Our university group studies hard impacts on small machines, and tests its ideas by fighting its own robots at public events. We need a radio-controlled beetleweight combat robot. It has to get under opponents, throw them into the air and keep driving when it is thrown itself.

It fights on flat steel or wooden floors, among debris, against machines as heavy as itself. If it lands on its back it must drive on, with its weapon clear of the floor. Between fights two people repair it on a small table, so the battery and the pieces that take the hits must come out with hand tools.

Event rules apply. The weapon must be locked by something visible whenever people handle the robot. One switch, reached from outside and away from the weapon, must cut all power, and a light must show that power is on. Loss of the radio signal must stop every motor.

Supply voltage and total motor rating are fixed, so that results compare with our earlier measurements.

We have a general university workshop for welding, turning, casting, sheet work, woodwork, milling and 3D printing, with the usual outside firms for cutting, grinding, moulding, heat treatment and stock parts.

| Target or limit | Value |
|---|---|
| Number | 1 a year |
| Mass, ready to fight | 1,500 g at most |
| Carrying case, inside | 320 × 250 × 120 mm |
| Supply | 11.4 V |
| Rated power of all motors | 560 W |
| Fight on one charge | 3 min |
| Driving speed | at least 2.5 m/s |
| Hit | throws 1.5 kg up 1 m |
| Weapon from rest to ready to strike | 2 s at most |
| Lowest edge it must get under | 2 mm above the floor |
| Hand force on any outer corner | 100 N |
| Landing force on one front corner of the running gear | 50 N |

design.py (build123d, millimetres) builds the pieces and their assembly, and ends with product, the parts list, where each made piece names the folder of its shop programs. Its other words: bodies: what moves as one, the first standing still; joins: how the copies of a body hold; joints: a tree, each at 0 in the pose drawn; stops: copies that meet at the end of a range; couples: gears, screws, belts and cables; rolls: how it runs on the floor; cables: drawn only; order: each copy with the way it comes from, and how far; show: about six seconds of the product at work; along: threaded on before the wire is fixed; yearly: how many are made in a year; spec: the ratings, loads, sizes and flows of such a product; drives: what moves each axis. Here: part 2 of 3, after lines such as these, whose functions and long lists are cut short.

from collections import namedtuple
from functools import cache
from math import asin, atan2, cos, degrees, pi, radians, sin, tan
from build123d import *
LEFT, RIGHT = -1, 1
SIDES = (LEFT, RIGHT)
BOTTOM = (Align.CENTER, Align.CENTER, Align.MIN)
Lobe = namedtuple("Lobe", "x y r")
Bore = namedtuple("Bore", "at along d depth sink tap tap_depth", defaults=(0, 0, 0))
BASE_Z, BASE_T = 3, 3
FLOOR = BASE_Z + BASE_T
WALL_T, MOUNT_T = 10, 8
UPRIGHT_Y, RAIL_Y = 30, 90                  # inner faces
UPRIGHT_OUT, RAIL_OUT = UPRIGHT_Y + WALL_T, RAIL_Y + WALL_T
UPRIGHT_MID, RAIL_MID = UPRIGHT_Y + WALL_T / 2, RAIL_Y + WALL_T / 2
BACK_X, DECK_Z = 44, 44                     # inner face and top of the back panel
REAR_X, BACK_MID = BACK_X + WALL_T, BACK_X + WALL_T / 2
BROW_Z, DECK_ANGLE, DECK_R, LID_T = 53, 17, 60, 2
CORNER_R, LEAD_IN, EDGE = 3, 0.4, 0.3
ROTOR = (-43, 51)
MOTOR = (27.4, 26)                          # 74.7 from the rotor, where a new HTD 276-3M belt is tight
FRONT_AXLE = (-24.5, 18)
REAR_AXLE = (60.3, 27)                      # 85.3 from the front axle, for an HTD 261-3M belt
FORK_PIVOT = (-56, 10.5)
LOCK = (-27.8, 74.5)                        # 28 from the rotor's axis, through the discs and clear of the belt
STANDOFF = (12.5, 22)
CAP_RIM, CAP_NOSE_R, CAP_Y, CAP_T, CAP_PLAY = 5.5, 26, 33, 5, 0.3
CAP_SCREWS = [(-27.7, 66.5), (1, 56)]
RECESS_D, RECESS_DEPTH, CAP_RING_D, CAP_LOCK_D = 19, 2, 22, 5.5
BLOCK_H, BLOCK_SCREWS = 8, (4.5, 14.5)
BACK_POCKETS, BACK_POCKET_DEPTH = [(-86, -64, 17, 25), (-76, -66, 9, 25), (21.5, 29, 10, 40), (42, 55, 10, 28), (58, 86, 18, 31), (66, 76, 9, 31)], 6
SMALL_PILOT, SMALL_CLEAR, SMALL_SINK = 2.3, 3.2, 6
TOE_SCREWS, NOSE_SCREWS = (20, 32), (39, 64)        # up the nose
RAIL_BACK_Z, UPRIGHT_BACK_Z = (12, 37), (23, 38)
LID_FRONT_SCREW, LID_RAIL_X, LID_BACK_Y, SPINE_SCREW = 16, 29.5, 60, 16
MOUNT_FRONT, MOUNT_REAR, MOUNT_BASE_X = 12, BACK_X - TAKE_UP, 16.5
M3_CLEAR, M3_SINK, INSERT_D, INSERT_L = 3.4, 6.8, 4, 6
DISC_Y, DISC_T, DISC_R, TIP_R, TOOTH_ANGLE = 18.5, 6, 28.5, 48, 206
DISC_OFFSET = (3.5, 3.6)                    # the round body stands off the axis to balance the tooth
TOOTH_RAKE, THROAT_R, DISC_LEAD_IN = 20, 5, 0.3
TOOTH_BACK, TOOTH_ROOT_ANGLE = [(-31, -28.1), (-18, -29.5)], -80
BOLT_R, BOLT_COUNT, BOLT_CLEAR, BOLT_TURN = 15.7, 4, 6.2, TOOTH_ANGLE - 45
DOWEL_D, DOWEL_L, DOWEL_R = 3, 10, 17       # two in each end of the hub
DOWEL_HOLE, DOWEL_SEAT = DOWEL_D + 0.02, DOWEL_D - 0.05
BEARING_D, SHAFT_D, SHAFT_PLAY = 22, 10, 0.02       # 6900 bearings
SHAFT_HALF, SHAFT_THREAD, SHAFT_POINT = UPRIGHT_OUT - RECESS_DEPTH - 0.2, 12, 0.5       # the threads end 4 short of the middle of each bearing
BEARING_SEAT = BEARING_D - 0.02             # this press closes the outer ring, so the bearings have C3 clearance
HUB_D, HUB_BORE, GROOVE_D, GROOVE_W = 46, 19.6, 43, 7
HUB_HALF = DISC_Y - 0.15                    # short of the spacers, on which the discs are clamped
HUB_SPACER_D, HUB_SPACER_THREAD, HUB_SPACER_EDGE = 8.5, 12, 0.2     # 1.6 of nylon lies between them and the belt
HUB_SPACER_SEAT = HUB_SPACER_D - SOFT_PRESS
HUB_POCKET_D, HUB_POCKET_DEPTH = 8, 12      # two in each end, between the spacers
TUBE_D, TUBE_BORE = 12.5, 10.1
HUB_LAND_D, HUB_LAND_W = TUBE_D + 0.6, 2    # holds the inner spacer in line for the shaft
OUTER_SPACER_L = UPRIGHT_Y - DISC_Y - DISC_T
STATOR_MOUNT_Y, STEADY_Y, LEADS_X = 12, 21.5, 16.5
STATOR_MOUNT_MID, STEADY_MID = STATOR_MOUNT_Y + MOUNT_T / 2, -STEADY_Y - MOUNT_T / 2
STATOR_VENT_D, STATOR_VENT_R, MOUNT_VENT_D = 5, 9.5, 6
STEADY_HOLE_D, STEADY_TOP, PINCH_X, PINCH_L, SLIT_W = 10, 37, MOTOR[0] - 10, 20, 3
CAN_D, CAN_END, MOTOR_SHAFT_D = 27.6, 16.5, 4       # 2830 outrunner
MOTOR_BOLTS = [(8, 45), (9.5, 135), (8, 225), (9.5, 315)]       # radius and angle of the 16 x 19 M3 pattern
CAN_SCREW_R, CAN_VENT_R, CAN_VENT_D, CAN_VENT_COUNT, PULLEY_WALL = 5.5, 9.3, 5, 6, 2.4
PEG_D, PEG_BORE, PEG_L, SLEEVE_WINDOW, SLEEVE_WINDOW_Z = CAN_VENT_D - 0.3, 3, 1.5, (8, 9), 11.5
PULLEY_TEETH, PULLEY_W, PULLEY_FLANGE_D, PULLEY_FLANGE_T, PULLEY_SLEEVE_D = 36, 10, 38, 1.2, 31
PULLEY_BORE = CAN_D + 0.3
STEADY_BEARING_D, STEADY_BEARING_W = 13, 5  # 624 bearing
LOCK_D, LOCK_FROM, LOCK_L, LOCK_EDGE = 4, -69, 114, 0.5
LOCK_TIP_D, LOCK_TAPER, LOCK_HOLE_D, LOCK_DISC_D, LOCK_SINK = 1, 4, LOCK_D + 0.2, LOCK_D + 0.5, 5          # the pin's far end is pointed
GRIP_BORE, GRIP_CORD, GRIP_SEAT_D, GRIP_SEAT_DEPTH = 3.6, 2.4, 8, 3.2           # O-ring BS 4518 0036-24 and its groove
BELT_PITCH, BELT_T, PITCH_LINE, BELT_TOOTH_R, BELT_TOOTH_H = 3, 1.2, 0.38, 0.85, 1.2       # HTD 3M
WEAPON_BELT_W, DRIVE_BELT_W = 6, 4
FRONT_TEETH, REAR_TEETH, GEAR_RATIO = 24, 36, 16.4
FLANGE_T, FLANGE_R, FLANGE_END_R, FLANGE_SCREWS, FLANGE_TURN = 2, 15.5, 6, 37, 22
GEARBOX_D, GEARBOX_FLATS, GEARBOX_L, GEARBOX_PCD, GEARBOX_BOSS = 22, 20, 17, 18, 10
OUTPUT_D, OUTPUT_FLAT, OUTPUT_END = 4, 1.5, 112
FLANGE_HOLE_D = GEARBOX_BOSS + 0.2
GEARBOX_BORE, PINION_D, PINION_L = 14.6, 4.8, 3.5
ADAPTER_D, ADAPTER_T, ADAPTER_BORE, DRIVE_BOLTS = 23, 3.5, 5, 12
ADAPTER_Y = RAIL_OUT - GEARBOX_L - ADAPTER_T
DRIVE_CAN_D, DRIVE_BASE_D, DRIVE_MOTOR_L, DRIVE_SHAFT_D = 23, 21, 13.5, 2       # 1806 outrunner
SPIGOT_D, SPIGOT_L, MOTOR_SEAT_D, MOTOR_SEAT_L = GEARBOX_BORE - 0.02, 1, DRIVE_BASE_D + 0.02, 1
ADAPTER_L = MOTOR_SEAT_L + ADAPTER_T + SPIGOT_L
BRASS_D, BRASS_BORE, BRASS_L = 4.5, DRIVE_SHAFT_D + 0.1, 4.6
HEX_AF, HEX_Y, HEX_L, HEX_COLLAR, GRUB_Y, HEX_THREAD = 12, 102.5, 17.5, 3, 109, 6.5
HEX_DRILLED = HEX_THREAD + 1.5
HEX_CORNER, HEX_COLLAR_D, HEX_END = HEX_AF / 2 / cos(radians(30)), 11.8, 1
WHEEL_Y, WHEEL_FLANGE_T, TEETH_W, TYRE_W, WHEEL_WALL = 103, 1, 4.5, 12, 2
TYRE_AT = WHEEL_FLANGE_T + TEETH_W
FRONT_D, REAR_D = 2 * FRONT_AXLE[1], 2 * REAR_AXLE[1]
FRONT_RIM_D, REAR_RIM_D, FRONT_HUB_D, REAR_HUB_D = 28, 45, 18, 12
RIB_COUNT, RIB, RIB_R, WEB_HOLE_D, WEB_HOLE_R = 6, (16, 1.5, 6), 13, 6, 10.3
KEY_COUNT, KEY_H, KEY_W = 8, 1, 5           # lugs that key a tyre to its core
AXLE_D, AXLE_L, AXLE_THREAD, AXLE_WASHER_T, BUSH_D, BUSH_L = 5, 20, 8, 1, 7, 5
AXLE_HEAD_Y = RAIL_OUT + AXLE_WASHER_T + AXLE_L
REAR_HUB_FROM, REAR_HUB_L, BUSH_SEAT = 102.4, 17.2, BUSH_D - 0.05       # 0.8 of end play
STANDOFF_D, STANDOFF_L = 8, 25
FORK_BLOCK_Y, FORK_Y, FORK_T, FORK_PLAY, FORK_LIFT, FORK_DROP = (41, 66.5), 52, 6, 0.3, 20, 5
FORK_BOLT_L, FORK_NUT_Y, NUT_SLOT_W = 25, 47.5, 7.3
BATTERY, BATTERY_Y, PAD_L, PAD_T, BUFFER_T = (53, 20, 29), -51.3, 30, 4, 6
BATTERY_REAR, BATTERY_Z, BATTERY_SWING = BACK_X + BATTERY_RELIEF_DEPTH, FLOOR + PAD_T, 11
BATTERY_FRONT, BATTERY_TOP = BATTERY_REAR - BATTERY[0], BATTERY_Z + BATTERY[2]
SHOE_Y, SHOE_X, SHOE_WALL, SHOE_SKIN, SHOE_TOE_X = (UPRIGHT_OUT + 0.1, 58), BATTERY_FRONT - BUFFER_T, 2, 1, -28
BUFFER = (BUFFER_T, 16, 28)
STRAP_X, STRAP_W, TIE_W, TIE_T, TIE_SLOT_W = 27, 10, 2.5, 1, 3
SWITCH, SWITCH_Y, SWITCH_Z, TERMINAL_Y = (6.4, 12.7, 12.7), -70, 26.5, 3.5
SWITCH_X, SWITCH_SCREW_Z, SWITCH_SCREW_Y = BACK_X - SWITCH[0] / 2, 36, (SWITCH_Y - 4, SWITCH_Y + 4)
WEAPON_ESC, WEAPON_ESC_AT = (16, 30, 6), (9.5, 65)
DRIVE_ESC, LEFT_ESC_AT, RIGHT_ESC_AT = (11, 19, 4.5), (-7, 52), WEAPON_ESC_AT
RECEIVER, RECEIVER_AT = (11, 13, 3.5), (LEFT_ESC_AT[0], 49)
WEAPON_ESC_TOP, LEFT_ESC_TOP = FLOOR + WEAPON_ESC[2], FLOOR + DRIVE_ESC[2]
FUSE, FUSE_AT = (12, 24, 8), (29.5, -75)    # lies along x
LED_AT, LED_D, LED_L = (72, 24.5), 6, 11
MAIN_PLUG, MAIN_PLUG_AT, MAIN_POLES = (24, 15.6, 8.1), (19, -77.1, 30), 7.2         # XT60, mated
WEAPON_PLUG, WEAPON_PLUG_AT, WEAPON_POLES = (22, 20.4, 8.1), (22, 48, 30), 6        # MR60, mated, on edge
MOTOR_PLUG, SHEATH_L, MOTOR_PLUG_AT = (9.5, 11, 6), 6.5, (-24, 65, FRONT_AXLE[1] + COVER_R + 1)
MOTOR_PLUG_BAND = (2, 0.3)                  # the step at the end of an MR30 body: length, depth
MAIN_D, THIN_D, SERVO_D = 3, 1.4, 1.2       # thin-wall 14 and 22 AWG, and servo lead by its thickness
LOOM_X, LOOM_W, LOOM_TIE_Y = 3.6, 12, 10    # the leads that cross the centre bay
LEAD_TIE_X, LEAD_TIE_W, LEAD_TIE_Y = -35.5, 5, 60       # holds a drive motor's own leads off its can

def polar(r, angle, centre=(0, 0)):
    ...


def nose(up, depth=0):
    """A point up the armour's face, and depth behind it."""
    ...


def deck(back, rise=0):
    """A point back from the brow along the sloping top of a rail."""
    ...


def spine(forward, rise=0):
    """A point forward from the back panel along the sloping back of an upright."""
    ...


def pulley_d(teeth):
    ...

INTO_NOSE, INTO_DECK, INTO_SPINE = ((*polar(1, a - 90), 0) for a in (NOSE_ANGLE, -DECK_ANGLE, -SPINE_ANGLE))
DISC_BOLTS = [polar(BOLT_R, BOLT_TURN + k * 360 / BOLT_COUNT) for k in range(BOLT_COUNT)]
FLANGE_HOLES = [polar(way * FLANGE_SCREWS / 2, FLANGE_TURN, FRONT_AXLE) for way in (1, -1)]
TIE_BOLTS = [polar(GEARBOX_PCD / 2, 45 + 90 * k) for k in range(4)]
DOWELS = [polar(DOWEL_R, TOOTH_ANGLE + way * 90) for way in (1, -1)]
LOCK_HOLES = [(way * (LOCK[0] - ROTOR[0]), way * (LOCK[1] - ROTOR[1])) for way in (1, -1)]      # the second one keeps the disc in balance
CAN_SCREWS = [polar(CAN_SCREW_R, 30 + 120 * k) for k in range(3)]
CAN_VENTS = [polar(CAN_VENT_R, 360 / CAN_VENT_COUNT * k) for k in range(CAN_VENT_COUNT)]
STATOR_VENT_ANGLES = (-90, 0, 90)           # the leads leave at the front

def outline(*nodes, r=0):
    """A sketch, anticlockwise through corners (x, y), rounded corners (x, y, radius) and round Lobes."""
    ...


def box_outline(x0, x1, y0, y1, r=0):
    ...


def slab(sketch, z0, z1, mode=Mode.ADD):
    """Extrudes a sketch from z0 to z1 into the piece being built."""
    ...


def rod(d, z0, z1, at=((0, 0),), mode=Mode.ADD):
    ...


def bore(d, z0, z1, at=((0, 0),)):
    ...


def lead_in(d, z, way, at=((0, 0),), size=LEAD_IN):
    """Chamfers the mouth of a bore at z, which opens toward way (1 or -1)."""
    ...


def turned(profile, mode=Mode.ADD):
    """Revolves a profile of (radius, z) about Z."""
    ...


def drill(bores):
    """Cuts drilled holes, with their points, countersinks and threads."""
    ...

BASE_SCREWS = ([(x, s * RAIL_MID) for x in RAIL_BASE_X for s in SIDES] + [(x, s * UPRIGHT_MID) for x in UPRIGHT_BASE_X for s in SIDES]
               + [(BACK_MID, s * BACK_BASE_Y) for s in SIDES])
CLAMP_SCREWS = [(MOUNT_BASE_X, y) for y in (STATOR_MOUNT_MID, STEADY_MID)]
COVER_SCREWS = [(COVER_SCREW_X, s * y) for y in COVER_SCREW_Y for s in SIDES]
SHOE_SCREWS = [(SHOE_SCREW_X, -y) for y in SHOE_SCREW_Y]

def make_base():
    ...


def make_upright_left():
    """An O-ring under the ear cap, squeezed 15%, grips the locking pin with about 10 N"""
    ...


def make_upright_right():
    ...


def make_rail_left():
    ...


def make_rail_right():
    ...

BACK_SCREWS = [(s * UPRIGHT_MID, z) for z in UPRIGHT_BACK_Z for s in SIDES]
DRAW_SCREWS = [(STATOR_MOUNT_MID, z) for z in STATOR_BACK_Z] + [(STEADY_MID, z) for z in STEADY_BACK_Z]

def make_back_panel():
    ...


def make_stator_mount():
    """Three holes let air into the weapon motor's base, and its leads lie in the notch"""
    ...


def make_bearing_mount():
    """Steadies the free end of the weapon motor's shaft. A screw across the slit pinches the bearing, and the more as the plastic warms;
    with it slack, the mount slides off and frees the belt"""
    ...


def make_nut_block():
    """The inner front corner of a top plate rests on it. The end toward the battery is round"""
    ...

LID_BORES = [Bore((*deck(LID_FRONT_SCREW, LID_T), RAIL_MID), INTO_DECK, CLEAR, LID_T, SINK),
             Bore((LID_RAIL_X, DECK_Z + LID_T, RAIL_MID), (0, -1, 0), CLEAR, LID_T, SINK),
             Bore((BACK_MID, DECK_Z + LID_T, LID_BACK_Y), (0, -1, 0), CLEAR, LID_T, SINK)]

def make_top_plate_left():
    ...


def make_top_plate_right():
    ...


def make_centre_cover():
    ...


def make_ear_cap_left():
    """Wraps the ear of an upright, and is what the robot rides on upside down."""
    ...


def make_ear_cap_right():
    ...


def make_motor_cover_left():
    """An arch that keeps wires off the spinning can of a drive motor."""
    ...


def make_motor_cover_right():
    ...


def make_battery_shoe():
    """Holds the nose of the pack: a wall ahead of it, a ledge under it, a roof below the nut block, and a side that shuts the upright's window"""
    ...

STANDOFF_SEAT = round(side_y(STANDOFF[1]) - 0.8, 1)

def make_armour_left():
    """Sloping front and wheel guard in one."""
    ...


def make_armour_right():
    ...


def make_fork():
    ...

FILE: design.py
# ================================================================ weapon
@cache
def make_disc():
    """Its centre of mass lies within 0.003 of the bore. What the laser leaves over is ground off the rim, with the rotor on its own bearings, to under 2 g mm."""
    tip = polar(TIP_R, TOOTH_ANGLE)
    root = polar(DISC_R, TOOTH_ROOT_ANGLE, DISC_OFFSET)
    with BuildPart() as p:
        with BuildSketch() as s:
            with BuildLine():
                Polyline(root, DISC_OFFSET, polar(30, TOOTH_RAKE, tip), tip)
                back = ThreePointArc(tip, *TOOTH_BACK)
                TangentArc(TOOTH_BACK[1], root, tangent=back % 1)
            make_face()
            with Locations(DISC_OFFSET):
                Circle(DISC_R)
            fillet(s.vertices().sort_by_distance(Vector(polar(26, TOOTH_RAKE, tip)))[0], THROAT_R)
        extrude(amount=DISC_T, dir=(0, 0, 1))
        bore(BEARING_SEAT, 0, DISC_T)
        lead_in(BEARING_SEAT, DISC_T, 1, size=DISC_LEAD_IN)
        bore(BOLT_CLEAR, 0, DISC_T, DISC_BOLTS)
        bore(DOWEL_HOLE, 0, DISC_T, DOWELS)
        bore(LOCK_DISC_D, 0, DISC_T, LOCK_HOLES)
    return p.part


DOWEL_BORES = [Bore((*at, way * HUB_HALF), (0, 0, -way), DOWEL_SEAT, DOWEL_L / 2) for way in (1, -1) for at in DOWELS]


@cache
def make_weapon_hub():
    """The belt runs on the tips of its teeth in a smooth groove, and slips there on a hit. Dowels put both discs, and so their bearings, in line."""
    r, g, w, hollow, land = HUB_D / 2, GROOVE_D / 2, GROOVE_W / 2, HUB_BORE / 2, HUB_LAND_D / 2
    mouth = HUB_HALF - 1                    # clear of the bearing's inner ring
    half = [(hollow, mouth - 1 - HUB_LAND_W - (hollow - land)), (land, mouth - 1 - HUB_LAND_W), (land, mouth - 1), (land + 1, mouth), (hollow, mouth),
            (hollow, HUB_HALF), (r - LEAD_IN, HUB_HALF), (r, HUB_HALF - LEAD_IN), (r, w + 0.6), (g, w)]
    with BuildPart() as p:
        turned(half + [(a, -z) for a, z in reversed(half)])
        bore(HUB_SPACER_SEAT, -HUB_HALF, HUB_HALF, DISC_BOLTS)
        lead_in(HUB_SPACER_SEAT, HUB_HALF, 1, DISC_BOLTS)
        for way in (1, -1):
            bore(HUB_POCKET_D, *sorted((way * HUB_HALF, way * (HUB_HALF - HUB_POCKET_DEPTH))), [polar(BOLT_R, TOOTH_ANGLE + a) for a in (0, 180)])
        drill(DOWEL_BORES)
    return p.part


def sleeve(d, hole, length, edge=EDGE):
    turned([(hole / 2, 0), (d / 2 - edge, 0), (d / 2, edge), (d / 2, length - edge), (d / 2 - edge, length), (hole / 2, length)])


def tapped_tube(d, length, thread, edge):
    """Drilled through and tapped M6 at both ends."""
    with BuildPart() as p:
        sleeve(d, 5, length, edge)
        bore(6, 0, thread)
        bore(6, length - thread, length)
        lead_in(6, 0, -1, size=0.1)
        lead_in(6, length, 1, size=0.1)
    return p.part


@cache
def make_hub_spacer():
    """Its end face bears 10 kN, and a disc bolt is tightened to 6 kN."""
    return tapped_tube(HUB_SPACER_D, 2 * DISC_Y, HUB_SPACER_THREAD, HUB_SPACER_EDGE)


def make_dead_shaft():
    """Silver steel as sold. A hit that throws 1.5 kg a metre high (6.6 N s in 3 ms) puts 1.1 kN on each bearing and 150 MPa in the shaft;
    harder hits use up bearings and uprights, which are changed between events."""
    return tapped_tube(SHAFT_D - SHAFT_PLAY, 2 * SHAFT_HALF, SHAFT_THREAD, SHAFT_POINT)


def make_inner_spacer():
    """Faced last, within 0.02, to the gap measured between the inner rings with both discs bolted on, so that the shaft's clamp bypasses the balls.
    Each bearing is pressed flush with its disc's inner face, and further only if it would stand proud under the bolt heads"""
    with BuildPart() as p:
        sleeve(TUBE_D, TUBE_BORE, 2 * DISC_Y)
    return p.part


@cache
def make_outer_spacer():
    with BuildPart() as p:
        sleeve(TUBE_D, TUBE_BORE, OUTER_SPACER_L)
    return p.part


def pulley_teeth(teeth, z0, z1):
    """A ring of HTD 3M teeth."""
    r = pulley_d(teeth) / 2
    with BuildSketch(mode=Mode.PRIVATE) as s:
        Circle(r)
        with PolarLocations(r, teeth):
            SlotOverall(2 * (BELT_TOOTH_H + 0.1), 2 * BELT_TOOTH_R + 0.1, mode=Mode.SUBTRACT)
    slab(s.sketch, z0, z1)


def make_motor_pulley():
    """Sleeves the can of the weapon motor; three hollow pegs key into the can's vents. Air leaves by all six vents, and windows bare the can."""
    w, rim, end = PULLEY_W / 2, PULLEY_W / 2 + PULLEY_FLANGE_T, CAN_END + PULLEY_WALL
    with BuildPart() as p:
        pulley_teeth(PULLEY_TEETH, -w, w)
        rod(PULLEY_FLANGE_D, -rim, -w)
        rod(PULLEY_FLANGE_D, w, rim)
        rod(PULLEY_SLEEVE_D, w, end)
        chamfer(p.edges().sort_by(Axis.Z)[-1], 0.8)
        bore(PULLEY_BORE, -rim, CAN_END)
        lead_in(PULLEY_BORE, -rim, -1)
        with Locations((0, 0, SLEEVE_WINDOW_Z)), PolarLocations(PULLEY_SLEEVE_D / 2, CAN_VENT_COUNT), Locations(Rot(0, 90, 0)):
            Box(*SLEEVE_WINDOW, 5, mode=Mode.SUBTRACT)
        rod(PEG_D, CAN_END - PEG_L, CAN_END, CAN_VENTS[::2])
        bore(PEG_BORE, CAN_END - PEG_L, end, CAN_VENTS[::2])
        bore(CAN_VENT_D, CAN_END, end, CAN_VENTS[1::2])
        bore(MOTOR_SHAFT_D + 1, CAN_END, end)
        bore(2.7, CAN_END, end, CAN_SCREWS)
    return p.part


def make_locking_pin():
    with BuildPart() as p:
        turned([(0, 0), (LOCK_D / 2 - LOCK_EDGE, 0), (LOCK_D / 2, LOCK_EDGE), (LOCK_D / 2, LOCK_L - LOCK_TAPER), (LOCK_TIP_D / 2, LOCK_L), (0, LOCK_L)])
    return p.part


# ================================================================ drive
FLANGE_BORES = ([Bore((way * FLANGE_SCREWS / 2, 0, FLANGE_T), (0, 0, -1), SMALL_CLEAR, FLANGE_T, SMALL_SINK) for way in (1, -1)]
                + [Bore((*at, FLANGE_T), (0, 0, -1), 2.2, FLANGE_T, 4.5) for at in TIE_BOLTS])


@cache
def make_gearmotor_flange():
    end = FLANGE_SCREWS / 2
    with BuildPart() as p:
        slab(outline(Lobe(end, 0, FLANGE_END_R), Lobe(0, 0, FLANGE_R), Lobe(-end, 0, FLANGE_END_R), Lobe(0, 0, FLANGE_R)), 0, FLANGE_T)
        bore(FLANGE_HOLE_D, 0, FLANGE_T)
        drill(FLANGE_BORES)
    return p.part


ADAPTER_BORES = ([Bore((*at, ADAPTER_L - SPIGOT_L), (0, 0, -1), 1.6, ADAPTER_T + 2, 0, 2, ADAPTER_T + 1) for at in TIE_BOLTS]
                 + [Bore((way * DRIVE_BOLTS / 2, 0, ADAPTER_L), (0, 0, -1), 2.2, ADAPTER_L, 4.5 + 2 * SPIGOT_L) for way in (1, -1)])


@cache
def make_motor_adapter():
    """Joins the brushless motor to a gearbox that was made for a brushed one. Its seat centres the motor, and its spigot the ring gear, each with 0.02 of play."""
    with BuildPart() as p:
        sleeve(ADAPTER_D, ADAPTER_BORE, ADAPTER_L - SPIGOT_L)
        rod(SPIGOT_D, ADAPTER_L - SPIGOT_L, ADAPTER_L)
        chamfer(p.edges().sort_by(Axis.Z)[-1], EDGE)
        bore(ADAPTER_BORE, 0, ADAPTER_L)
        bore(MOTOR_SEAT_D, 0, MOTOR_SEAT_L)
        lead_in(MOTOR_SEAT_D, 0, -1, size=EDGE)
        drill(ADAPTER_BORES)
    return p.part


@cache
def make_brass_spacer():
    """Lies between the motor's bearing and its pinion, so that the can cannot shift."""
    with BuildPart() as p:
        sleeve(BRASS_D, BRASS_BORE, BRASS_L)
    return p.part


GRUB_BORE = Bore((0, HEX_AF / 2, GRUB_Y - HEX_Y), (0, -1, 0), 3.3, 7.2, 0, 4, 6.1)


@cache
def make_hex_hub():
    collar, past = HEX_COLLAR_D / 2, HEX_CORNER + 0.1
    with BuildPart() as p:
        with BuildSketch():
            RegularPolygon(HEX_CORNER, 6)
        extrude(amount=HEX_L)
        turned([(0, 0), (collar - EDGE, 0), (collar, EDGE), (collar, HEX_COLLAR), (past, HEX_COLLAR), (past, HEX_L - HEX_END - 0.1),
                (HEX_CORNER - HEX_END, HEX_L), (0, HEX_L)], Mode.INTERSECT)
        bore(OUTPUT_D, 0, HEX_L)
        lead_in(OUTPUT_D, 0, -1, size=EDGE)
        bore(4.2, HEX_L - HEX_DRILLED, HEX_L)
        bore(5, HEX_L - HEX_THREAD, HEX_L)
        drill([GRUB_BORE])
    return p.part


def tyre_keys(rim_d, mode):
    with Locations((0, 0, TYRE_AT + TYRE_W / 2)), PolarLocations(rim_d / 2, KEY_COUNT):
        Box(2 * KEY_H, 4, KEY_W, mode=mode)


def wheel_flange_d(teeth):
    return round(pulley_d(teeth) + 3.4)


def pulley_and_rim(teeth, rim_d):
    rod(wheel_flange_d(teeth), 0, WHEEL_FLANGE_T)
    pulley_teeth(teeth, WHEEL_FLANGE_T, TYRE_AT)
    rod(rim_d, TYRE_AT, TYRE_AT + TYRE_W)
    tyre_keys(rim_d, Mode.ADD)


@cache
def make_front_core():
    """Wheel and pulley in one, on the hexagon hub"""
    floor, web, top = HEX_Y + HEX_L - WHEEL_Y, TYRE_AT + WHEEL_WALL, TYRE_AT + TYRE_W
    hub, inside = FRONT_HUB_D / 2, FRONT_RIM_D / 2 - WHEEL_WALL
    with BuildPart() as p:
        pulley_and_rim(FRONT_TEETH, FRONT_RIM_D)
        turned([(hub, web), (inside, web), (inside, top), (hub, top)], Mode.SUBTRACT)
        rod(FRONT_HUB_D, floor, floor + WHEEL_WALL)
        with BuildSketch():
            RegularPolygon(HEX_AF / 2 + 0.15, 6, major_radius=False, rotation=30)
        extrude(amount=floor, mode=Mode.SUBTRACT)
        lead_in(HEX_AF + 1.8, 0, -1, size=0.6)
        bore(5.3, floor, floor + WHEEL_WALL)
    return p.part


@cache
def make_rear_core():
    """A dished wheel and pulley in one, on two bushes."""
    start, web, top, inside = REAR_HUB_FROM - WHEEL_Y, TYRE_AT + WHEEL_WALL, TYRE_AT + TYRE_W, REAR_RIM_D / 2 - WHEEL_WALL
    with BuildPart() as p:
        pulley_and_rim(REAR_TEETH, REAR_RIM_D)
        turned([(0, web), (inside - WHEEL_WALL, web), (inside, web + WHEEL_WALL), (inside, top), (0, top)], Mode.SUBTRACT)
        bore(pulley_d(REAR_TEETH) - 6, 0, TYRE_AT)
        rod(REAR_HUB_D, start, start + REAR_HUB_L)
        with Locations((0, 0, TYRE_AT + 1)), PolarLocations(RIB_R, RIB_COUNT):
            Box(*RIB, align=BOTTOM)
        bore(WEB_HOLE_D, TYRE_AT, web, [polar(WEB_HOLE_R, (k + 0.5) * 360 / RIB_COUNT) for k in range(RIB_COUNT)])
        bore(BUSH_SEAT, start, start + REAR_HUB_L)
        lead_in(BUSH_SEAT, start, -1)
        lead_in(BUSH_SEAT, start + REAR_HUB_L, 1)
    return p.part


def tread(d):
    with BuildPart(mode=Mode.PRIVATE) as p:
        rod(d, TYRE_AT, TYRE_AT + TYRE_W)
        fillet(p.edges().filter_by(GeomType.CIRCLE), 1)
    return p.part


def tyre(d, rim_d):
    with BuildPart() as p:
        add(tread(d))
        bore(rim_d, TYRE_AT, TYRE_AT + TYRE_W)
        tyre_keys(rim_d, Mode.SUBTRACT)
    return p.part


def make_front_tyre():
    return tyre(FRONT_D, FRONT_RIM_D)


def make_rear_tyre():
    return tyre(REAR_D, REAR_RIM_D)


# ================================================================ bought pieces
def hexagon(af, z0, z1, mode=Mode.ADD):
    with BuildSketch(mode=Mode.PRIVATE) as s:
        RegularPolygon(af / 2, 6, major_radius=False)
    slab(s.sketch, z0, z1, mode)


def cross_recess(d, top):
    """The cross in a screw's head."""
    wing = Face(Wire.make_polygon([(-0.6 * d, 0, top), (-0.15 * d, 0, top - 0.5 * d), (0.15 * d, 0, top - 0.5 * d), (0.6 * d, 0, top)]))
    for turn in (0, 90):
        extrude(wing.rotate(Axis.Z, turn), 0.11 * d, both=True, mode=Mode.SUBTRACT)


@cache
def wood_screw(d, length):
    with BuildPart() as p:
        turned([(0, 0), (d, 0), (d / 2, -d / 2), (d / 2, 1.2 * d - length), (0.04 * d, -length), (0, -length)])
        cross_recess(d, 0)
    return p.part


def shank(d, length, top=0):
    return [(d / 2, top), (d / 2, 0.1 * d - length), (0.4 * d, -length), (0, -length)]


@cache
def button_screw(d, length):
    head, height, key = {2.5: (4.7, 1.4, 1.5), 3: (5.7, 1.65, 2), 4: (7.6, 2.2, 2.5), 5: (9.5, 2.75, 3), 6: (10.5, 3.3, 4)}[d]
    with BuildPart() as p:
        with BuildSketch(Plane.XZ):
            with BuildLine():
                Polyline((head / 2, 0.15 * height), (head / 2, 0), *shank(d, length), (0, height), (0.24 * head, height))
                RadiusArc((0.24 * head, height), (head / 2, 0.15 * height), 0.6 * head)
            make_face()
        revolve(axis=Axis.Z)
        hexagon(key, 0.35 * height, height, Mode.SUBTRACT)
    return p.part


@cache
def sunk_screw(d, length):
    with BuildPart() as p:
        turned([(0, 0), (1.12 * d, 0), *shank(d, length, -0.62 * d)])
        hexagon(0.63 * d, -0.45 * d, 0, Mode.SUBTRACT)
    return p.part


def make_switch_mounting_screw():
    with BuildPart() as p:
        turned([(0, 1.8), (1.4, 1.8), (2.1, 1), (2.1, 0), (1.1, 0), (1.1, -11.2), (0.2, -13), (0, -13)])
        cross_recess(2.2, 1.8)
    return p.part


def make_grub_screw():
    with BuildPart() as p:
        turned([(0, 0), *shank(4, 4)])
        hexagon(2, -1.6, 0, Mode.SUBTRACT)
    return p.part


@cache
def ring(hole, d, length):
    with BuildPart() as p:
        rod(d, 0, length)
        bore(hole, 0, length)
    return p.part


def make_lock_nut():
    with BuildPart() as p:
        hexagon(7, 0, 3.2)
        turned([(0, 3.2), (3.3, 3.2), (2.8, 5), (0, 5)])
        bore(4, 0, 5)
    return p.part


def make_rear_axle():
    with BuildPart() as p:
        turned([(0, 4), (4.1, 4), (4.5, 3.6), (4.5, 0), (AXLE_D / 2, 0), (AXLE_D / 2, -AXLE_L), *shank(4, AXLE_L + AXLE_THREAD, -AXLE_L)])
        hexagon(3, 1.5, 4, Mode.SUBTRACT)
    return p.part


def make_axle_nut():
    """Its barrel lies in the rail and ends 1 short of the thrust washer, so the axle's shoulder clamps the rail between two washers."""
    with BuildPart() as p:
        turned([(0, 2.2), (3, 2.2), (4.5, 0.8), (4.5, 0), (AXLE_D / 2, 0), (AXLE_D / 2, EDGE - WALL_T), (AXLE_D / 2 - EDGE, -WALL_T), (0, -WALL_T)])
        bore(4, -WALL_T, AXLE_THREAD - WALL_T)
        hexagon(3, 0, 2.2, Mode.SUBTRACT)
    return p.part


def make_dowel():
    with BuildPart() as p:
        rod(DOWEL_D, 0, DOWEL_L)
        chamfer(p.edges().filter_by(GeomType.CIRCLE), EDGE)
    return p.part


def make_pin_grip():
    with BuildPart() as p:
        Torus((GRIP_BORE + GRIP_CORD) / 2, GRIP_CORD / 2)
    return p.part


def make_mount_insert():
    with BuildPart() as p:
        rod(INSERT_D, -INSERT_L, 0)
        bore(3, -INSERT_L, 0)
    return p.part


def make_bush():
    with BuildPart() as p:
        rod(10, 0, 1)
        rod(BUSH_D, -BUSH_L, 0)
        bore(AXLE_D + 0.05, -BUSH_L, 1)
    return p.part


def belt(a, da, b, db, width, smooth=False):
    """A belt round two pulleys, of which a may be smooth. The teeth that lie in a toothed pulley are left off"""
    ra, rb, proud = da / 2 + BELT_TOOTH_H * smooth, db / 2, BELT_TOOTH_H - BELT_TOOTH_R
    with BuildPart() as p:
        with BuildSketch():
            add(outline(Lobe(*a, ra + BELT_T), Lobe(*b, rb + BELT_T)))
            add(outline(Lobe(*a, ra), Lobe(*b, rb)), mode=Mode.SUBTRACT)
            path = outline(Lobe(*a, ra - proud), Lobe(*b, rb - proud)).faces()[0].outer_wire()
            count = round(outline(Lobe(*a, ra + PITCH_LINE), Lobe(*b, rb + PITCH_LINE)).faces()[0].outer_wire().length / BELT_PITCH)
            meshing = [(b, rb)] if smooth else [(a, ra), (b, rb)]
            teeth = [path.position_at(k / count) for k in range(count)]
            with Locations(*[t for t in teeth if all((t - Vector(centre)).length > r + BELT_TOOTH_H for centre, r in meshing)]):
                Circle(BELT_TOOTH_R)
        extrude(amount=width / 2, both=True)
    return p.part


def stator_stack(d, hub, z0, z1):
    """Twelve wound poles."""
    rod(hub, z0, z1)
    with Locations((0, 0, z0)), PolarLocations((d + hub) / 4 - 0.4, 12):
        Box((d - hub) / 2 + 0.4, hub / 4.5, z1 - z0, align=BOTTOM)


def make_weapon_stator():
    """Z points to the robot's left, from the middle of the belt."""
    base = -STATOR_MOUNT_Y
    with BuildPart() as p:
        rod(CAN_D, base, base + 4)
        rod(9, base + 4, CAN_END - 3)
        stator_stack(22, 13, -5, 11)
        bore(MOTOR_SHAFT_D + 0.1, base, CAN_END)
        bore(3, base, base + 4, [polar(r, a) for r, a in MOTOR_BOLTS])
        bore(STATOR_VENT_D, base, base + 4, [polar(STATOR_VENT_R, a) for a in STATOR_VENT_ANGLES])
    return p.part


def make_weapon_can():
    start = 4.5 - STATOR_MOUNT_Y
    with BuildPart() as p:
        rod(CAN_D, start, CAN_END)
        bore(22.6, start, CAN_END - 2.8)
        bore(CAN_VENT_D, CAN_END - 3, CAN_END, CAN_VENTS)
        bore(2.5, CAN_END - 3, CAN_END, CAN_SCREWS)
        rod(MOTOR_SHAFT_D, -STATOR_MOUNT_Y - 2, STEADY_Y + STEADY_BEARING_W)
        rod(7, -STATOR_MOUNT_Y - 0.9, -STATOR_MOUNT_Y - 0.1)        # circlip
    return p.part


def make_drive_stator():
    with BuildPart() as p:
        rod(DRIVE_BASE_D, -2.5, 0)
        rod(6, -11.8, -2.5)
        stator_stack(18, 10, -10.5, -4.5)
        bore(DRIVE_SHAFT_D + 0.1, -12, 0)
        bore(2, -2.5, 0, [(way * DRIVE_BOLTS / 2, 0) for way in (1, -1)])
    return p.part


def make_drive_can():
    with BuildPart() as p:
        rod(DRIVE_CAN_D, -DRIVE_MOTOR_L, -3)
        bore(18.6, -12, -3)
        bore(3.5, -DRIVE_MOTOR_L, -12, [polar(6.5, 60 * k) for k in range(6)])
        rod(DRIVE_SHAFT_D, -DRIVE_MOTOR_L, BRASS_L + PINION_L)
    return p.part


def make_gearbox_case():
    with BuildPart() as p:
        with BuildSketch():
            Circle(GEARBOX_D / 2)
            Rectangle(GEARBOX_FLATS, GEARBOX_FLATS, mode=Mode.INTERSECT)
        extrude(amount=-GEARBOX_L)
        rod(GEARBOX_BOSS, 0, FLANGE_T)
        bore(GEARBOX_BORE, -GEARBOX_L, -6)
        bore(OUTPUT_D + 0.05, -6, FLANGE_T)
        bore(2.1, -GEARBOX_L, 0, TIE_BOLTS)
    return p.part


def make_gearbox_output():
    """Planets, carriers and output shaft in one"""
    with BuildPart() as p:
        rod(14, 5.1 - GEARBOX_L, -6.1)
        rod(4.6, SPIGOT_L + 0.2 - GEARBOX_L, 5.1 - GEARBOX_L, [polar(4.8, 120 * k) for k in range(3)])
        rod(OUTPUT_D, -6.1, OUTPUT_END - RAIL_OUT)
        slab(box_outline(OUTPUT_FLAT, OUTPUT_D, -OUTPUT_D, OUTPUT_D), 4, OUTPUT_END - RAIL_OUT, Mode.SUBTRACT)
    return p.part


def block(size, radius=1):
    with BuildPart() as p:
        Box(*size, align=BOTTOM)
        fillet(p.edges().filter_by(Axis.Y), radius)
    return p.part


def controller(size, rows):
    """A board with rows of transistors on its heat spreader, and bare pads at both ends."""
    w, length, h = size
    with BuildPart() as p:
        Box(w - 1, length - 2, h - 2.6, align=BOTTOM)
        with Locations((0, 0, h - 2.6)):
            Box(w, length, 1.6, align=BOTTOM)
        with Locations((0, -0.07 * length, h - 1)), GridLocations(w / 3, length / 6, 3, rows):
            Box(w / 3 - 0.6, length / 6 - 0.5, 1, align=BOTTOM)
    return p.part


def make_switch_body():
    with BuildPart() as p:
        Box(*SWITCH, align=BOTTOM)
        with Locations(*[(-SWITCH[0] / 2, s * TERMINAL_Y, MAIN_PLUG_AT[2] - SWITCH_Z) for s in SIDES]):       # terminals
            Box(3, 3, 3)
        bore(3, 3, SWITCH[2])
        drill([Bore((-SWITCH[0] / 2, y - SWITCH_Y, SWITCH_SCREW_Z - SWITCH_Z), (1, 0, 0), 2.4, SWITCH[0]) for y in SWITCH_SCREW_Y])
    return p.part


def make_switch_screw():
    with BuildPart() as p:
        turned([(0, 3), (2.6, 3), (2.6, 0), *shank(3, 8)])
        hexagon(2.4, 1, 3, Mode.SUBTRACT)
    return p.part


def make_power_light():
    """A threaded body behind a bezel, which bears on the panel at Z = 0."""
    with BuildPart() as p:
        rod(3, 0, 3)
        fillet(p.edges().sort_by(Axis.Z)[-1], 1.4)
        turned([(0, -LED_L), (LED_D / 2, -LED_L), (LED_D / 2, 0), (4, 0), (4, 1), (3, 1.5), (0, 1.5)])
        with Locations((0, 0, -LED_L - 4)):
            Box(3, 0.5, 4, align=BOTTOM)
    return p.part


def make_light_nut():
    with BuildPart() as p:
        hexagon(8, 0, 2)
        bore(LED_D, 0, 2)
    return p.part


def plug_body(size):
    """A plug along X from its origin, with one rounded side that keys it."""
    with BuildPart(mode=Mode.PRIVATE) as p:
        Box(*size, align=(Align.MIN, Align.CENTER, Align.MIN))
        fillet(p.edges().filter_by(Axis.X).group_by(Axis.Y)[0], 2)
        fillet(p.edges().filter_by(Axis.X).group_by(Axis.Y)[-1], 0.8)
    return p.part

def make_motor_plug():
    length, depth = MOTOR_PLUG_BAND
    with BuildPart() as p:
        with Locations((length, 0, 0)):
            add(plug_body((MOTOR_PLUG[0] - length, *MOTOR_PLUG[1:])))
        with Locations((0, 0, depth)):
            add(plug_body((length, MOTOR_PLUG[1] - 2 * depth, MOTOR_PLUG[2] - 2 * depth)))
    return p.part


def band(corners, width):
    """A strap or cable tie, drawn tight round the corners of what it holds and under the base."""
    inner = outline(*corners)
    with BuildPart() as p:
        with BuildSketch():
            add(outline(*[Lobe(*c, TIE_T) for c in corners]))
            add(inner, mode=Mode.SUBTRACT)
        extrude(amount=width / 2, both=True)
    return p.part


def round_stack(w, top):
    return [(-w / 2, BASE_Z), (w / 2, BASE_Z), (w / 2, top), (-w / 2, top)]


# ================================================================ places
def side_view(y):
    """For a piece drawn in side view, with Z = 0 at the robot's y."""
    return Location((0, y, 0), (90, 0, 0))


def on_axis(s, at, y, turn=0):
    """For a round piece on a cross axis at (x, z), y out on side s: Z outward, X at the angle turn."""
    return Location((at[0], s * y, at[1]), (-90 * s, 0, 0)) * Rot(0, 0, -s * turn)


def head_at(point, out):
    """For a screw whose head looks along out."""
    return Plane(point, z_dir=out).location


def sloped(s, at, y, into):
    return head_at((at[0], s * y, at[1]), (-into[0], 0, -into[1]))


def about(centre, points, turn=0):
    return [tuple(Vector(centre) + Vector(p).rotate(Axis.Z, turn))[:2] for p in points]


# ================================================================ wiring
def lead(d, colour, *corners):
    """A wire through corners, each rounded to a little over three diameters."""
    points, r = [Vector(c) for c in corners], 3.1 * d
    ways = [(b - a).normalized() for a, b in zip(points, points[1:])]
    stations = [(points[0], ways[0])]
    for corner, before, after in zip(points[1:], ways, ways[1:]):
        half = radians(before.get_angle(after)) / 2
        middle = corner + (after - before).normalized() * r * (1 / cos(half) - 1)
        stations += [(corner - before * r * tan(half), before), (middle, (before + after).normalized()), (corner + after * r * tan(half), after)]
    stations.append((points[-1], ways[-1]))
    spaced = [s for s, following in zip(stations, stations[1:]) if (following[0] - s[0]).length > 0.3] + stations[-1:]
    return {"d": d, "finish": f"{colour} silicone", "through": [["frame", [round(v, 2) for v in p], [round(v, 3) for v in w]] for p, w in spaced]}


def loom():
    main_z, thin_z = FLOOR + MAIN_D / 2, FLOOR + THIN_D / 2         # along the floor
    plus_lane, minus_lane, thin_lane = LOOM_X + 4.4, LOOM_X + 1.1, LOOM_X - 3.5

    # left bay: pack, plug, switch and fuse, all outside the room in which the pack swings out
    plug_x, plug_y, plug_z = MAIN_PLUG_AT
    plug_in, plug_out, plus_y, minus_y = plug_x - MAIN_PLUG[0] / 2, plug_x + MAIN_PLUG[0] / 2, plug_y + MAIN_POLES / 2, plug_y - MAIN_POLES / 2
    battery_y, terminal_x, fuse_x = BATTERY_Y - BATTERY[1] / 2, BACK_X - SWITCH[0] - 1.5, (FUSE_AT[0] - FUSE[1] / 2, FUSE_AT[0] + FUSE[1] / 2)

    # right bay: the main leads end at the inner end of the weapon controller, and the motor's leads start at its outer end
    esc_x, esc_y = WEAPON_ESC_AT[0], (WEAPON_ESC_AT[1] - WEAPON_ESC[1] / 2, WEAPON_ESC_AT[1] + WEAPON_ESC[1] / 2)
    pad_x, pad_z = (esc_x + 3.5, esc_x - 3.5), WEAPON_ESC_TOP - 1
    board_z, left_x, left_z, right_z = pad_z - 0.8, LEFT_ESC_AT[0], LEFT_ESC_TOP - 1, WEAPON_ESC_TOP + DRIVE_ESC[2] - 1
    left_y = (LEFT_ESC_AT[1] - DRIVE_ESC[1] / 2, LEFT_ESC_AT[1] + DRIVE_ESC[1] / 2)
    right_y = (RIGHT_ESC_AT[1] - DRIVE_ESC[1] / 2, RIGHT_ESC_AT[1] + DRIVE_ESC[1] / 2)
    pole_x, pole_y = WEAPON_PLUG_AT[0], (WEAPON_PLUG_AT[1], WEAPON_PLUG_AT[1] + WEAPON_PLUG[0])
    socket_x, sheath_x, pin_z = MOTOR_PLUG_AT[0] + MOTOR_PLUG[0], MOTOR_PLUG_AT[0] - SHEATH_L, MOTOR_PLUG_AT[2] + MOTOR_PLUG[2] / 2
    receiver_z = LEFT_ESC_TOP + RECEIVER[2]
    cables = [
        lead(MAIN_D, "red", (plug_in - 9.4, battery_y, plug_z), (plug_in - 9.4, plus_y, plug_z), (plug_in, plus_y, plug_z)),
        lead(MAIN_D, "black", (plug_in - 12.6, battery_y, plug_z), (plug_in - 12.6, minus_y, plug_z), (plug_in, minus_y, plug_z)),
        lead(MAIN_D, "red", (plug_out, plus_y, plug_z), (terminal_x, plus_y, plug_z)),
        lead(MAIN_D, "red", (terminal_x - 0.3, SWITCH_Y + TERMINAL_Y, plug_z - 1), (terminal_x - 0.3, SWITCH_Y + 1, 23), (fuse_x[1] - 2.5, FUSE_AT[1], FLOOR + FUSE[2])),
        lead(MAIN_D, "red", (fuse_x[0], FUSE_AT[1], main_z), (plus_lane, FUSE_AT[1], main_z), (plus_lane, 37, main_z), (pad_x[0], 46, board_z), (pad_x[0], esc_y[0], board_z)),
        lead(MAIN_D, "black", (plug_out, minus_y, plug_z), (40.5, minus_y, plug_z), (40.5, -85, main_z), (minus_lane, -85, main_z), (minus_lane, 37, main_z),
             (pad_x[1], 46, board_z), (pad_x[1], esc_y[0], board_z))]
    for k, colour in zip((-1, 0, 1), ("black", "red", "yellow")):
        x, pin_y, lane = esc_x + 2.7 * k, MOTOR_PLUG_AT[1] + 3.5 * k, thin_lane + 1.6 * k
        phase_z, pole_z, over_y, over_z = MOTOR[1] + 3.2 * k, WEAPON_PLUG_AT[2] + WEAPON_POLES * k, -85 + 2.5 * k, pin_z - 1.8 * k
        cables += [
            lead(MAIN_D, colour, (pole_x, pole_y[1], pole_z), (pole_x, 82 + 3 * k, pole_z), (esc_x - 4.5 * k, esc_y[1] - 1, pad_z)),
            lead(MAIN_D, colour, (pole_x, pole_y[0], pole_z), (pole_x, UPRIGHT_OUT, pole_z), (LEADS_X, 24, phase_z), (LEADS_X, STATOR_MOUNT_Y, phase_z)),
            # to the left motor: across the floor, up beside the rail and in over the motor's cover
            lead(THIN_D, colour, (left_x + 2.5 * k, left_y[0], left_z - 0.8), (left_x + 2.5 * k, 39, left_z - 0.8), (lane, 27, thin_z), (lane, over_y, thin_z), (lane, over_y, 20),
                 (socket_x + 4.4, over_y, over_z), (socket_x + 4.4, -pin_y, over_z), (socket_x, -pin_y, pin_z)),
            lead(THIN_D, colour, (x, right_y[1] - 1, right_z), (x, pin_y, pin_z), (socket_x, pin_y, pin_z))]
        for s in SIDES:         # from the stator along the floor in the corner of the cover, under a tie, and up to the plug
            root, run = polar(DRIVE_BASE_D / 2, 226 + 8 * k, FRONT_AXLE), (LEAD_TIE_X + 1.5 * k, thin_z)
            root_y, turn_y = ADAPTER_Y - MOTOR_SEAT_L - 0.75, LEAD_TIE_Y - 8 + 2.2 * k
            cables.append(lead(THIN_D, "black", (root[0], s * root_y, root[1]), (run[0], s * root_y, run[1]), (run[0], s * turn_y, run[1]),
                               (run[0] + 2, s * turn_y, 26), (-34.6, s * pin_y, pin_z), (sheath_x, s * pin_y, pin_z)))
    for way, x, colour in zip((1, -1), pad_x, ("red", "black")):
        from_x, loop_z, led_y = left_x - 3.5 * way, 28.5 + 1.5 * way, LED_AT[0] - way
        cables += [
            lead(THIN_D, colour, (from_x, left_y[1] - 1, left_z), (from_x, left_y[1] - 1, loop_z), (x - 2 * way, esc_y[0] + 2, loop_z), (x - 2 * way, esc_y[0] + 2, pad_z)),
            lead(THIN_D, colour, (x, right_y[0] + 1, right_z), (x, right_y[0] + 4, 24), (x, esc_y[0] - 2.5, 24), (x, esc_y[0] + 1, pad_z)),
            lead(1, colour, (REAR_X - LED_L - 4, led_y, LED_AT[1]), (32 + 0.8 * way, led_y, LED_AT[1]), (32 + 0.8 * way, esc_y[0] + 4.2 - 0.6 * way, 17 - way),
                 (x + 2 * way, esc_y[0] + 4.2 - 0.6 * way, 17 - way), (x + 2 * way, esc_y[0] + 3.6, pad_z))]
    return cables + [
        lead(SERVO_D, "white", (left_x, RECEIVER_AT[1] + 4, receiver_z), (left_x, RECEIVER_AT[1] + 4, 20), (left_x, left_y[1] - 0.8, 20), (left_x, left_y[1] - 0.8, left_z)),
        lead(SERVO_D, "white", (left_x - 2, RECEIVER_AT[1] - 3.5, receiver_z), (left_x - 2, RECEIVER_AT[1] - 3.5, 34), (esc_x, right_y[0] + 1, 34), (esc_x, right_y[0] + 1, right_z)),
        lead(SERVO_D, "orange", (left_x + 2, RECEIVER_AT[1] - 5, receiver_z), (left_x + 2, RECEIVER_AT[1] - 5, 21), (esc_x - 7, esc_y[0] + 1, 21), (esc_x - 7, esc_y[0] + 1, pad_z))]


if __name__ == "__main__":
    FLIP = Rot(180, 0, 0)
    UP, DOWN, BACK = (0, 0, 1), (0, 0, -1), (1, 0, 0)
    BELT_Y = WHEEL_Y + WHEEL_FLANGE_T + TEETH_W / 2
    drive_belt = belt(FRONT_AXLE, pulley_d(FRONT_TEETH), REAR_AXLE, pulley_d(REAR_TEETH), DRIVE_BELT_W)
    drive_esc, lock_nut, axle_nut, rear_axle = controller(DRIVE_ESC, 3), make_lock_nut(), make_axle_nut(), make_rear_axle()
    front_tyre, rear_tyre, bush, dowel, insert = make_front_tyre(), make_rear_tyre(), make_bush(), make_dowel(), make_mount_insert()
    insert_places = [head_at((MOUNT_REAR, y, z), BACK) for y, z in DRAW_SCREWS] + [head_at((x, y, FLOOR), DOWN) for x, y in CLAMP_SCREWS]
    wide, narrow = WEAPON_ESC[0] / 2, DRIVE_ESC[0] / 2
    controller_stack = [(-wide, BASE_Z), (wide, BASE_Z), (wide, WEAPON_ESC_TOP - 1), (narrow, WEAPON_ESC_TOP + DRIVE_ESC[2]),
                        (-narrow, WEAPON_ESC_TOP + DRIVE_ESC[2]), (-wide, WEAPON_ESC_TOP - 1)]

    assembly = Compound(children=[
        Location((0, 0, BASE_Z)) * make_base(),  # Base-1
        Plane.YZ.offset(BACK_X).location * make_back_panel(),  # Back panel-1
        side_view(-UPRIGHT_Y) * make_upright_left(),  # Upright left-1
        side_view(UPRIGHT_Y) * make_upright_right(),  # Upright right-1
        side_view(-RAIL_Y) * make_rail_left(),  # Rail left-1
        side_view(RAIL_Y) * make_rail_right(),  # Rail right-1
        side_view(STATOR_MOUNT_Y + MOUNT_T) * make_stator_mount(),  # Stator mount-1
        side_view(-STEADY_Y) * make_bearing_mount(),  # Bearing mount-1
        *[place * insert for place in insert_places],  # Mount insert
        *[head_at((REAR_X, y, z), BACK) * sunk_screw(3, 16) for y, z in DRAW_SCREWS],  # Draw screw
        *[head_at((x, y, BASE_Z), DOWN) * sunk_screw(3, 8) for x, y in CLAMP_SCREWS],  # Clamp screw
        head_at((PINCH_X, STEADY_MID, STEADY_TOP), UP) * wood_screw(3, PINCH_L),  # Pinch screw-1
        *[on_axis(s, deck(0, -BLOCK_H / 2), UPRIGHT_OUT, -DECK_ANGLE) * make_nut_block() for s in SIDES],  # Nut block
        side_view(0) * make_top_plate_left(),  # Top plate left-1
        side_view(0) * make_top_plate_right(),  # Top plate right-1
        side_view(0) * make_centre_cover(),  # Centre cover-1
        side_view(0) * make_ear_cap_left(),  # Ear cap left-1
        side_view(0) * make_ear_cap_right(),  # Ear cap right-1
        side_view(0) * make_armour_left(),  # Armour left-1
        side_view(0) * make_armour_right(),  # Armour right-1
        *[side_view(s * (FORK_Y + FORK_T / 2) + FORK_T / 2) * make_fork() for s in SIDES],  # Fork
        *[on_axis(s, FORK_PIVOT, FORK_BLOCK_Y[1]) * button_screw(4, FORK_BOLT_L) for s in SIDES],  # Fork bolt
        *[on_axis(s, FORK_PIVOT, FORK_NUT_Y, 90) * FLIP * lock_nut for s in SIDES],  # Fork nut

        *[on_axis(LEFT, ROTOR, s * -(DISC_Y + DISC_T / 2) - DISC_T / 2) * make_disc() for s in SIDES],  # Disc
        on_axis(LEFT, ROTOR, 0) * make_weapon_hub(),  # Weapon hub-1
        *[on_axis(LEFT, at, -DISC_Y) * make_hub_spacer() for at in about(ROTOR, DISC_BOLTS)],  # Hub spacer
        *[on_axis(s, at, HUB_HALF - DOWEL_L / 2) * dowel for s in SIDES for at in about(ROTOR, DOWELS)],  # Disc dowel
        *[on_axis(s, at, DISC_Y + DISC_T) * button_screw(6, 16) for s in SIDES for at in about(ROTOR, DISC_BOLTS)],  # Disc bolt
        *[on_axis(s, ROTOR, DISC_Y) * ring(13.9, BEARING_D, DISC_T) for s in SIDES],  # Rotor bearing outer
        *[on_axis(s, ROTOR, DISC_Y) * ring(SHAFT_D, 13.8, DISC_T) for s in SIDES],  # Rotor bearing inner
        on_axis(LEFT, ROTOR, -DISC_Y) * make_inner_spacer(),  # Inner spacer-1
        *[on_axis(s, ROTOR, DISC_Y + DISC_T) * make_outer_spacer() for s in SIDES],  # Outer spacer
        on_axis(LEFT, ROTOR, -SHAFT_HALF) * make_dead_shaft(),  # Dead shaft-1
        *[on_axis(s, ROTOR, UPRIGHT_OUT - RECESS_DEPTH) * ring(6.4, 18, 1.6) for s in SIDES],  # Shaft washer
        *[on_axis(s, ROTOR, UPRIGHT_OUT - RECESS_DEPTH + 1.6) * button_screw(6, 12) for s in SIDES],  # Shaft bolt
        on_axis(RIGHT, LOCK, LOCK_FROM) * make_locking_pin(),  # Locking pin-1
        on_axis(LEFT, LOCK, UPRIGHT_OUT - GRIP_SEAT_DEPTH / 2) * make_pin_grip(),  # Pin grip-1
        on_axis(LEFT, MOTOR, 0) * make_weapon_stator(),  # Weapon stator-1
        on_axis(LEFT, MOTOR, 0) * make_weapon_can(),  # Weapon can-1
        on_axis(LEFT, MOTOR, 0) * make_motor_pulley(),  # Motor pulley-1
        *[on_axis(LEFT, at, CAN_END + PULLEY_WALL) * button_screw(2.5, 5) for at in about(MOTOR, CAN_SCREWS)],  # Pulley screw
        *[on_axis(RIGHT, polar(r, a, MOTOR), STATOR_MOUNT_Y + MOUNT_T) * ring(3.2, 7, 0.5) for r, a in MOTOR_BOLTS],  # Weapon motor washer
        *[on_axis(RIGHT, polar(r, a, MOTOR), STATOR_MOUNT_Y + MOUNT_T + 0.5) * button_screw(3, 12) for r, a in MOTOR_BOLTS],  # Weapon motor screw
        on_axis(LEFT, MOTOR, STEADY_Y) * ring(7, STEADY_BEARING_D, STEADY_BEARING_W),  # Motor bearing outer-1
        on_axis(LEFT, MOTOR, STEADY_Y) * ring(MOTOR_SHAFT_D, 6.9, STEADY_BEARING_W),  # Motor bearing inner-1
        side_view(0) * belt(ROTOR, GROOVE_D, MOTOR, pulley_d(PULLEY_TEETH), WEAPON_BELT_W, smooth=True),  # Weapon belt-1

        *[on_axis(s, FRONT_AXLE, RAIL_OUT, FLANGE_TURN) * make_gearmotor_flange() for s in SIDES],  # Gearmotor flange
        *[on_axis(s, FRONT_AXLE, RAIL_OUT, FLANGE_TURN) * make_gearbox_case() for s in SIDES],  # Gearbox case
        *[on_axis(s, FRONT_AXLE, RAIL_OUT, 90) * make_gearbox_output() for s in SIDES],  # Gearbox output
        *[on_axis(s, FRONT_AXLE, ADAPTER_Y + BRASS_L + 0.05) * ring(DRIVE_SHAFT_D - 0.01, PINION_D, PINION_L) for s in SIDES],  # Pinion
        *[on_axis(s, FRONT_AXLE, ADAPTER_Y + 0.05) * make_brass_spacer() for s in SIDES],  # Brass spacer
        *[on_axis(s, FRONT_AXLE, ADAPTER_Y - MOTOR_SEAT_L, FLANGE_TURN) * make_motor_adapter() for s in SIDES],  # Motor adapter
        *[on_axis(s, FRONT_AXLE, ADAPTER_Y, FLANGE_TURN) * make_drive_stator() for s in SIDES],  # Drive stator
        *[on_axis(s, FRONT_AXLE, ADAPTER_Y) * make_drive_can() for s in SIDES],  # Drive can
        *[on_axis(s, polar(way * DRIVE_BOLTS / 2, FLANGE_TURN, FRONT_AXLE), ADAPTER_Y + ADAPTER_T) * sunk_screw(2, 6) for s in SIDES for way in (1, -1)],  # Drive motor screw
        *[on_axis(s, at, RAIL_OUT + FLANGE_T) * sunk_screw(2, 22) for s in SIDES for at in about(FRONT_AXLE, TIE_BOLTS, FLANGE_TURN)],  # Gearbox screw
        *[on_axis(s, at, RAIL_OUT + FLANGE_T) * wood_screw(3, 12) for s in SIDES for at in FLANGE_HOLES],  # Flange screw
        side_view(0) * make_motor_cover_left(),  # Motor cover left-1
        side_view(0) * make_motor_cover_right(),  # Motor cover right-1
        *[on_axis(s, FRONT_AXLE, HEX_Y, 90 + 90 * s) * make_hex_hub() for s in SIDES],  # Hex hub
        *[head_at((FRONT_AXLE[0], s * GRUB_Y, FRONT_AXLE[1] + OUTPUT_FLAT + 4), UP) * make_grub_screw() for s in SIDES],  # Grub screw
        *[on_axis(s, FRONT_AXLE, WHEEL_Y, 90) * make_front_core() for s in SIDES],  # Front core
        *[on_axis(s, FRONT_AXLE, WHEEL_Y, 90) * front_tyre for s in SIDES],  # Front tyre
        *[on_axis(s, FRONT_AXLE, HEX_Y + HEX_L + WHEEL_WALL) * ring(5.3, 10, 1) for s in SIDES],  # Wheel washer
        *[on_axis(s, FRONT_AXLE, HEX_Y + HEX_L + WHEEL_WALL + 1) * button_screw(5, 8) for s in SIDES],  # Wheel bolt
        *[on_axis(s, REAR_AXLE, WHEEL_Y) * make_rear_core() for s in SIDES],  # Rear core
        *[on_axis(s, REAR_AXLE, WHEEL_Y) * rear_tyre for s in SIDES],  # Rear tyre
        *[on_axis(s, REAR_AXLE, y) * turn * bush for s in SIDES for y, turn in ((REAR_HUB_FROM, FLIP), (REAR_HUB_FROM + REAR_HUB_L, Rot()))],  # Bush
        *[on_axis(s, REAR_AXLE, AXLE_HEAD_Y) * rear_axle for s in SIDES],  # Rear axle
        *[on_axis(s, REAR_AXLE, RAIL_OUT) * ring(4.3, 12, AXLE_WASHER_T) for s in SIDES],  # Thrust washer
        *[on_axis(s, REAR_AXLE, RAIL_Y) * FLIP * ring(5.3, 10, AXLE_WASHER_T) for s in SIDES],  # Axle washer
        *[on_axis(s, REAR_AXLE, RAIL_Y - AXLE_WASHER_T) * FLIP * axle_nut for s in SIDES],  # Axle nut
        *[side_view(s * BELT_Y) * drive_belt for s in SIDES],  # Drive belt
        *[on_axis(s, STANDOFF, RAIL_OUT) * ring(4, STANDOFF_D, STANDOFF_L) for s in SIDES],  # Standoff
        *[on_axis(s, STANDOFF, y) * turn * button_screw(4, 16) for s in SIDES for y, turn in ((RAIL_Y, FLIP), (STANDOFF_SEAT, Rot()))],  # Standoff screw

        *[head_at((x, y, BASE_Z), DOWN) * wood_screw(4, 12) for x, y in BASE_SCREWS],  # Base screw
        *[head_at((x, y, BASE_Z), DOWN) * wood_screw(3, 10) for x, y in COVER_SCREWS],  # Motor cover screw
        *[head_at((x, y, BASE_Z), DOWN) * wood_screw(3, 10) for x, y in SHOE_SCREWS],  # Shoe screw
        *[head_at((REAR_X, y, z), BACK) * wood_screw(4, 20) for y, z in BACK_SCREWS],  # Back screw
        *[on_axis(s, (BACK_MID, z), RAIL_OUT) * wood_screw(4, 20) for s in SIDES for z in RAIL_BACK_Z],  # Rail screw
        *[on_axis(s, deck(back, -BLOCK_H / 2), UPRIGHT_Y) * FLIP * sunk_screw(4, 16) for s in SIDES for back in BLOCK_SCREWS],  # Block screw
        *[sloped(s, nose(up), y, INTO_NOSE) * wood_screw(4, 16) for s in SIDES for y, ups in ((UPRIGHT_MID, TOE_SCREWS), (RAIL_MID, NOSE_SCREWS)) for up in ups],  # Armour screw
        *[on_axis(s, at, UPRIGHT_OUT + CAP_T) * wood_screw(4, 14) for s in SIDES for at in CAP_SCREWS],  # Cap screw
        *[sloped(s, b.at, b.at[2], b.along) * wood_screw(4, 12) for s in SIDES for b in LID_BORES],  # Top plate screw
        *[sloped(s, spine(SPINE_SCREW, CAP_RIM), UPRIGHT_MID, INTO_SPINE) * wood_screw(4, 14) for s in SIDES],  # Centre cover screw

        Location((BATTERY_REAR - BATTERY[0] / 2, BATTERY_Y, BATTERY_Z)) * block(BATTERY, 2),  # Battery-1
        Location((STRAP_X, BATTERY_Y, FLOOR)) * block((PAD_L, BATTERY[1], PAD_T), 0.5),  # Battery pad-1
        side_view(0) * make_battery_shoe(),  # Battery shoe-1
        Location((SHOE_X + BUFFER_T / 2, -SHOE_Y[1] + BUFFER[1] / 2, BATTERY_Z)) * block(BUFFER, 0.5),  # Battery buffer-1
        Plane.YZ.offset(STRAP_X).location * Pos(BATTERY_Y, 0) * band(round_stack(BATTERY[1], BATTERY_TOP), STRAP_W),  # Battery strap-1
        Location(Vector(MAIN_PLUG_AT) - Vector(MAIN_PLUG[0], 0, MAIN_PLUG[2]) / 2) * plug_body(MAIN_PLUG),  # Battery plug-1
        Location((SWITCH_X, SWITCH_Y, SWITCH_Z)) * make_switch_body(),  # Switch body-1
        Location((SWITCH_X, SWITCH_Y, SWITCH_Z + SWITCH[2])) * make_switch_screw(),  # Switch screw-1
        *[head_at((BACK_X - SWITCH[0], y, SWITCH_SCREW_Z), (-1, 0, 0)) * make_switch_mounting_screw() for y in SWITCH_SCREW_Y],  # Switch mounting screw
        Location((*FUSE_AT, FLOOR), (0, 0, 90)) * block(FUSE, 0.5),  # Fuse-1
        Plane.YZ.offset(REAR_X).location * Pos(*LED_AT) * make_power_light(),  # Power light-1
        Plane.YZ.offset(BACK_X + BACK_POCKET_DEPTH).location * Pos(*LED_AT) * FLIP * make_light_nut(),  # Light nut-1
        Location((*WEAPON_ESC_AT, FLOOR)) * controller(WEAPON_ESC, 3),  # Weapon controller-1
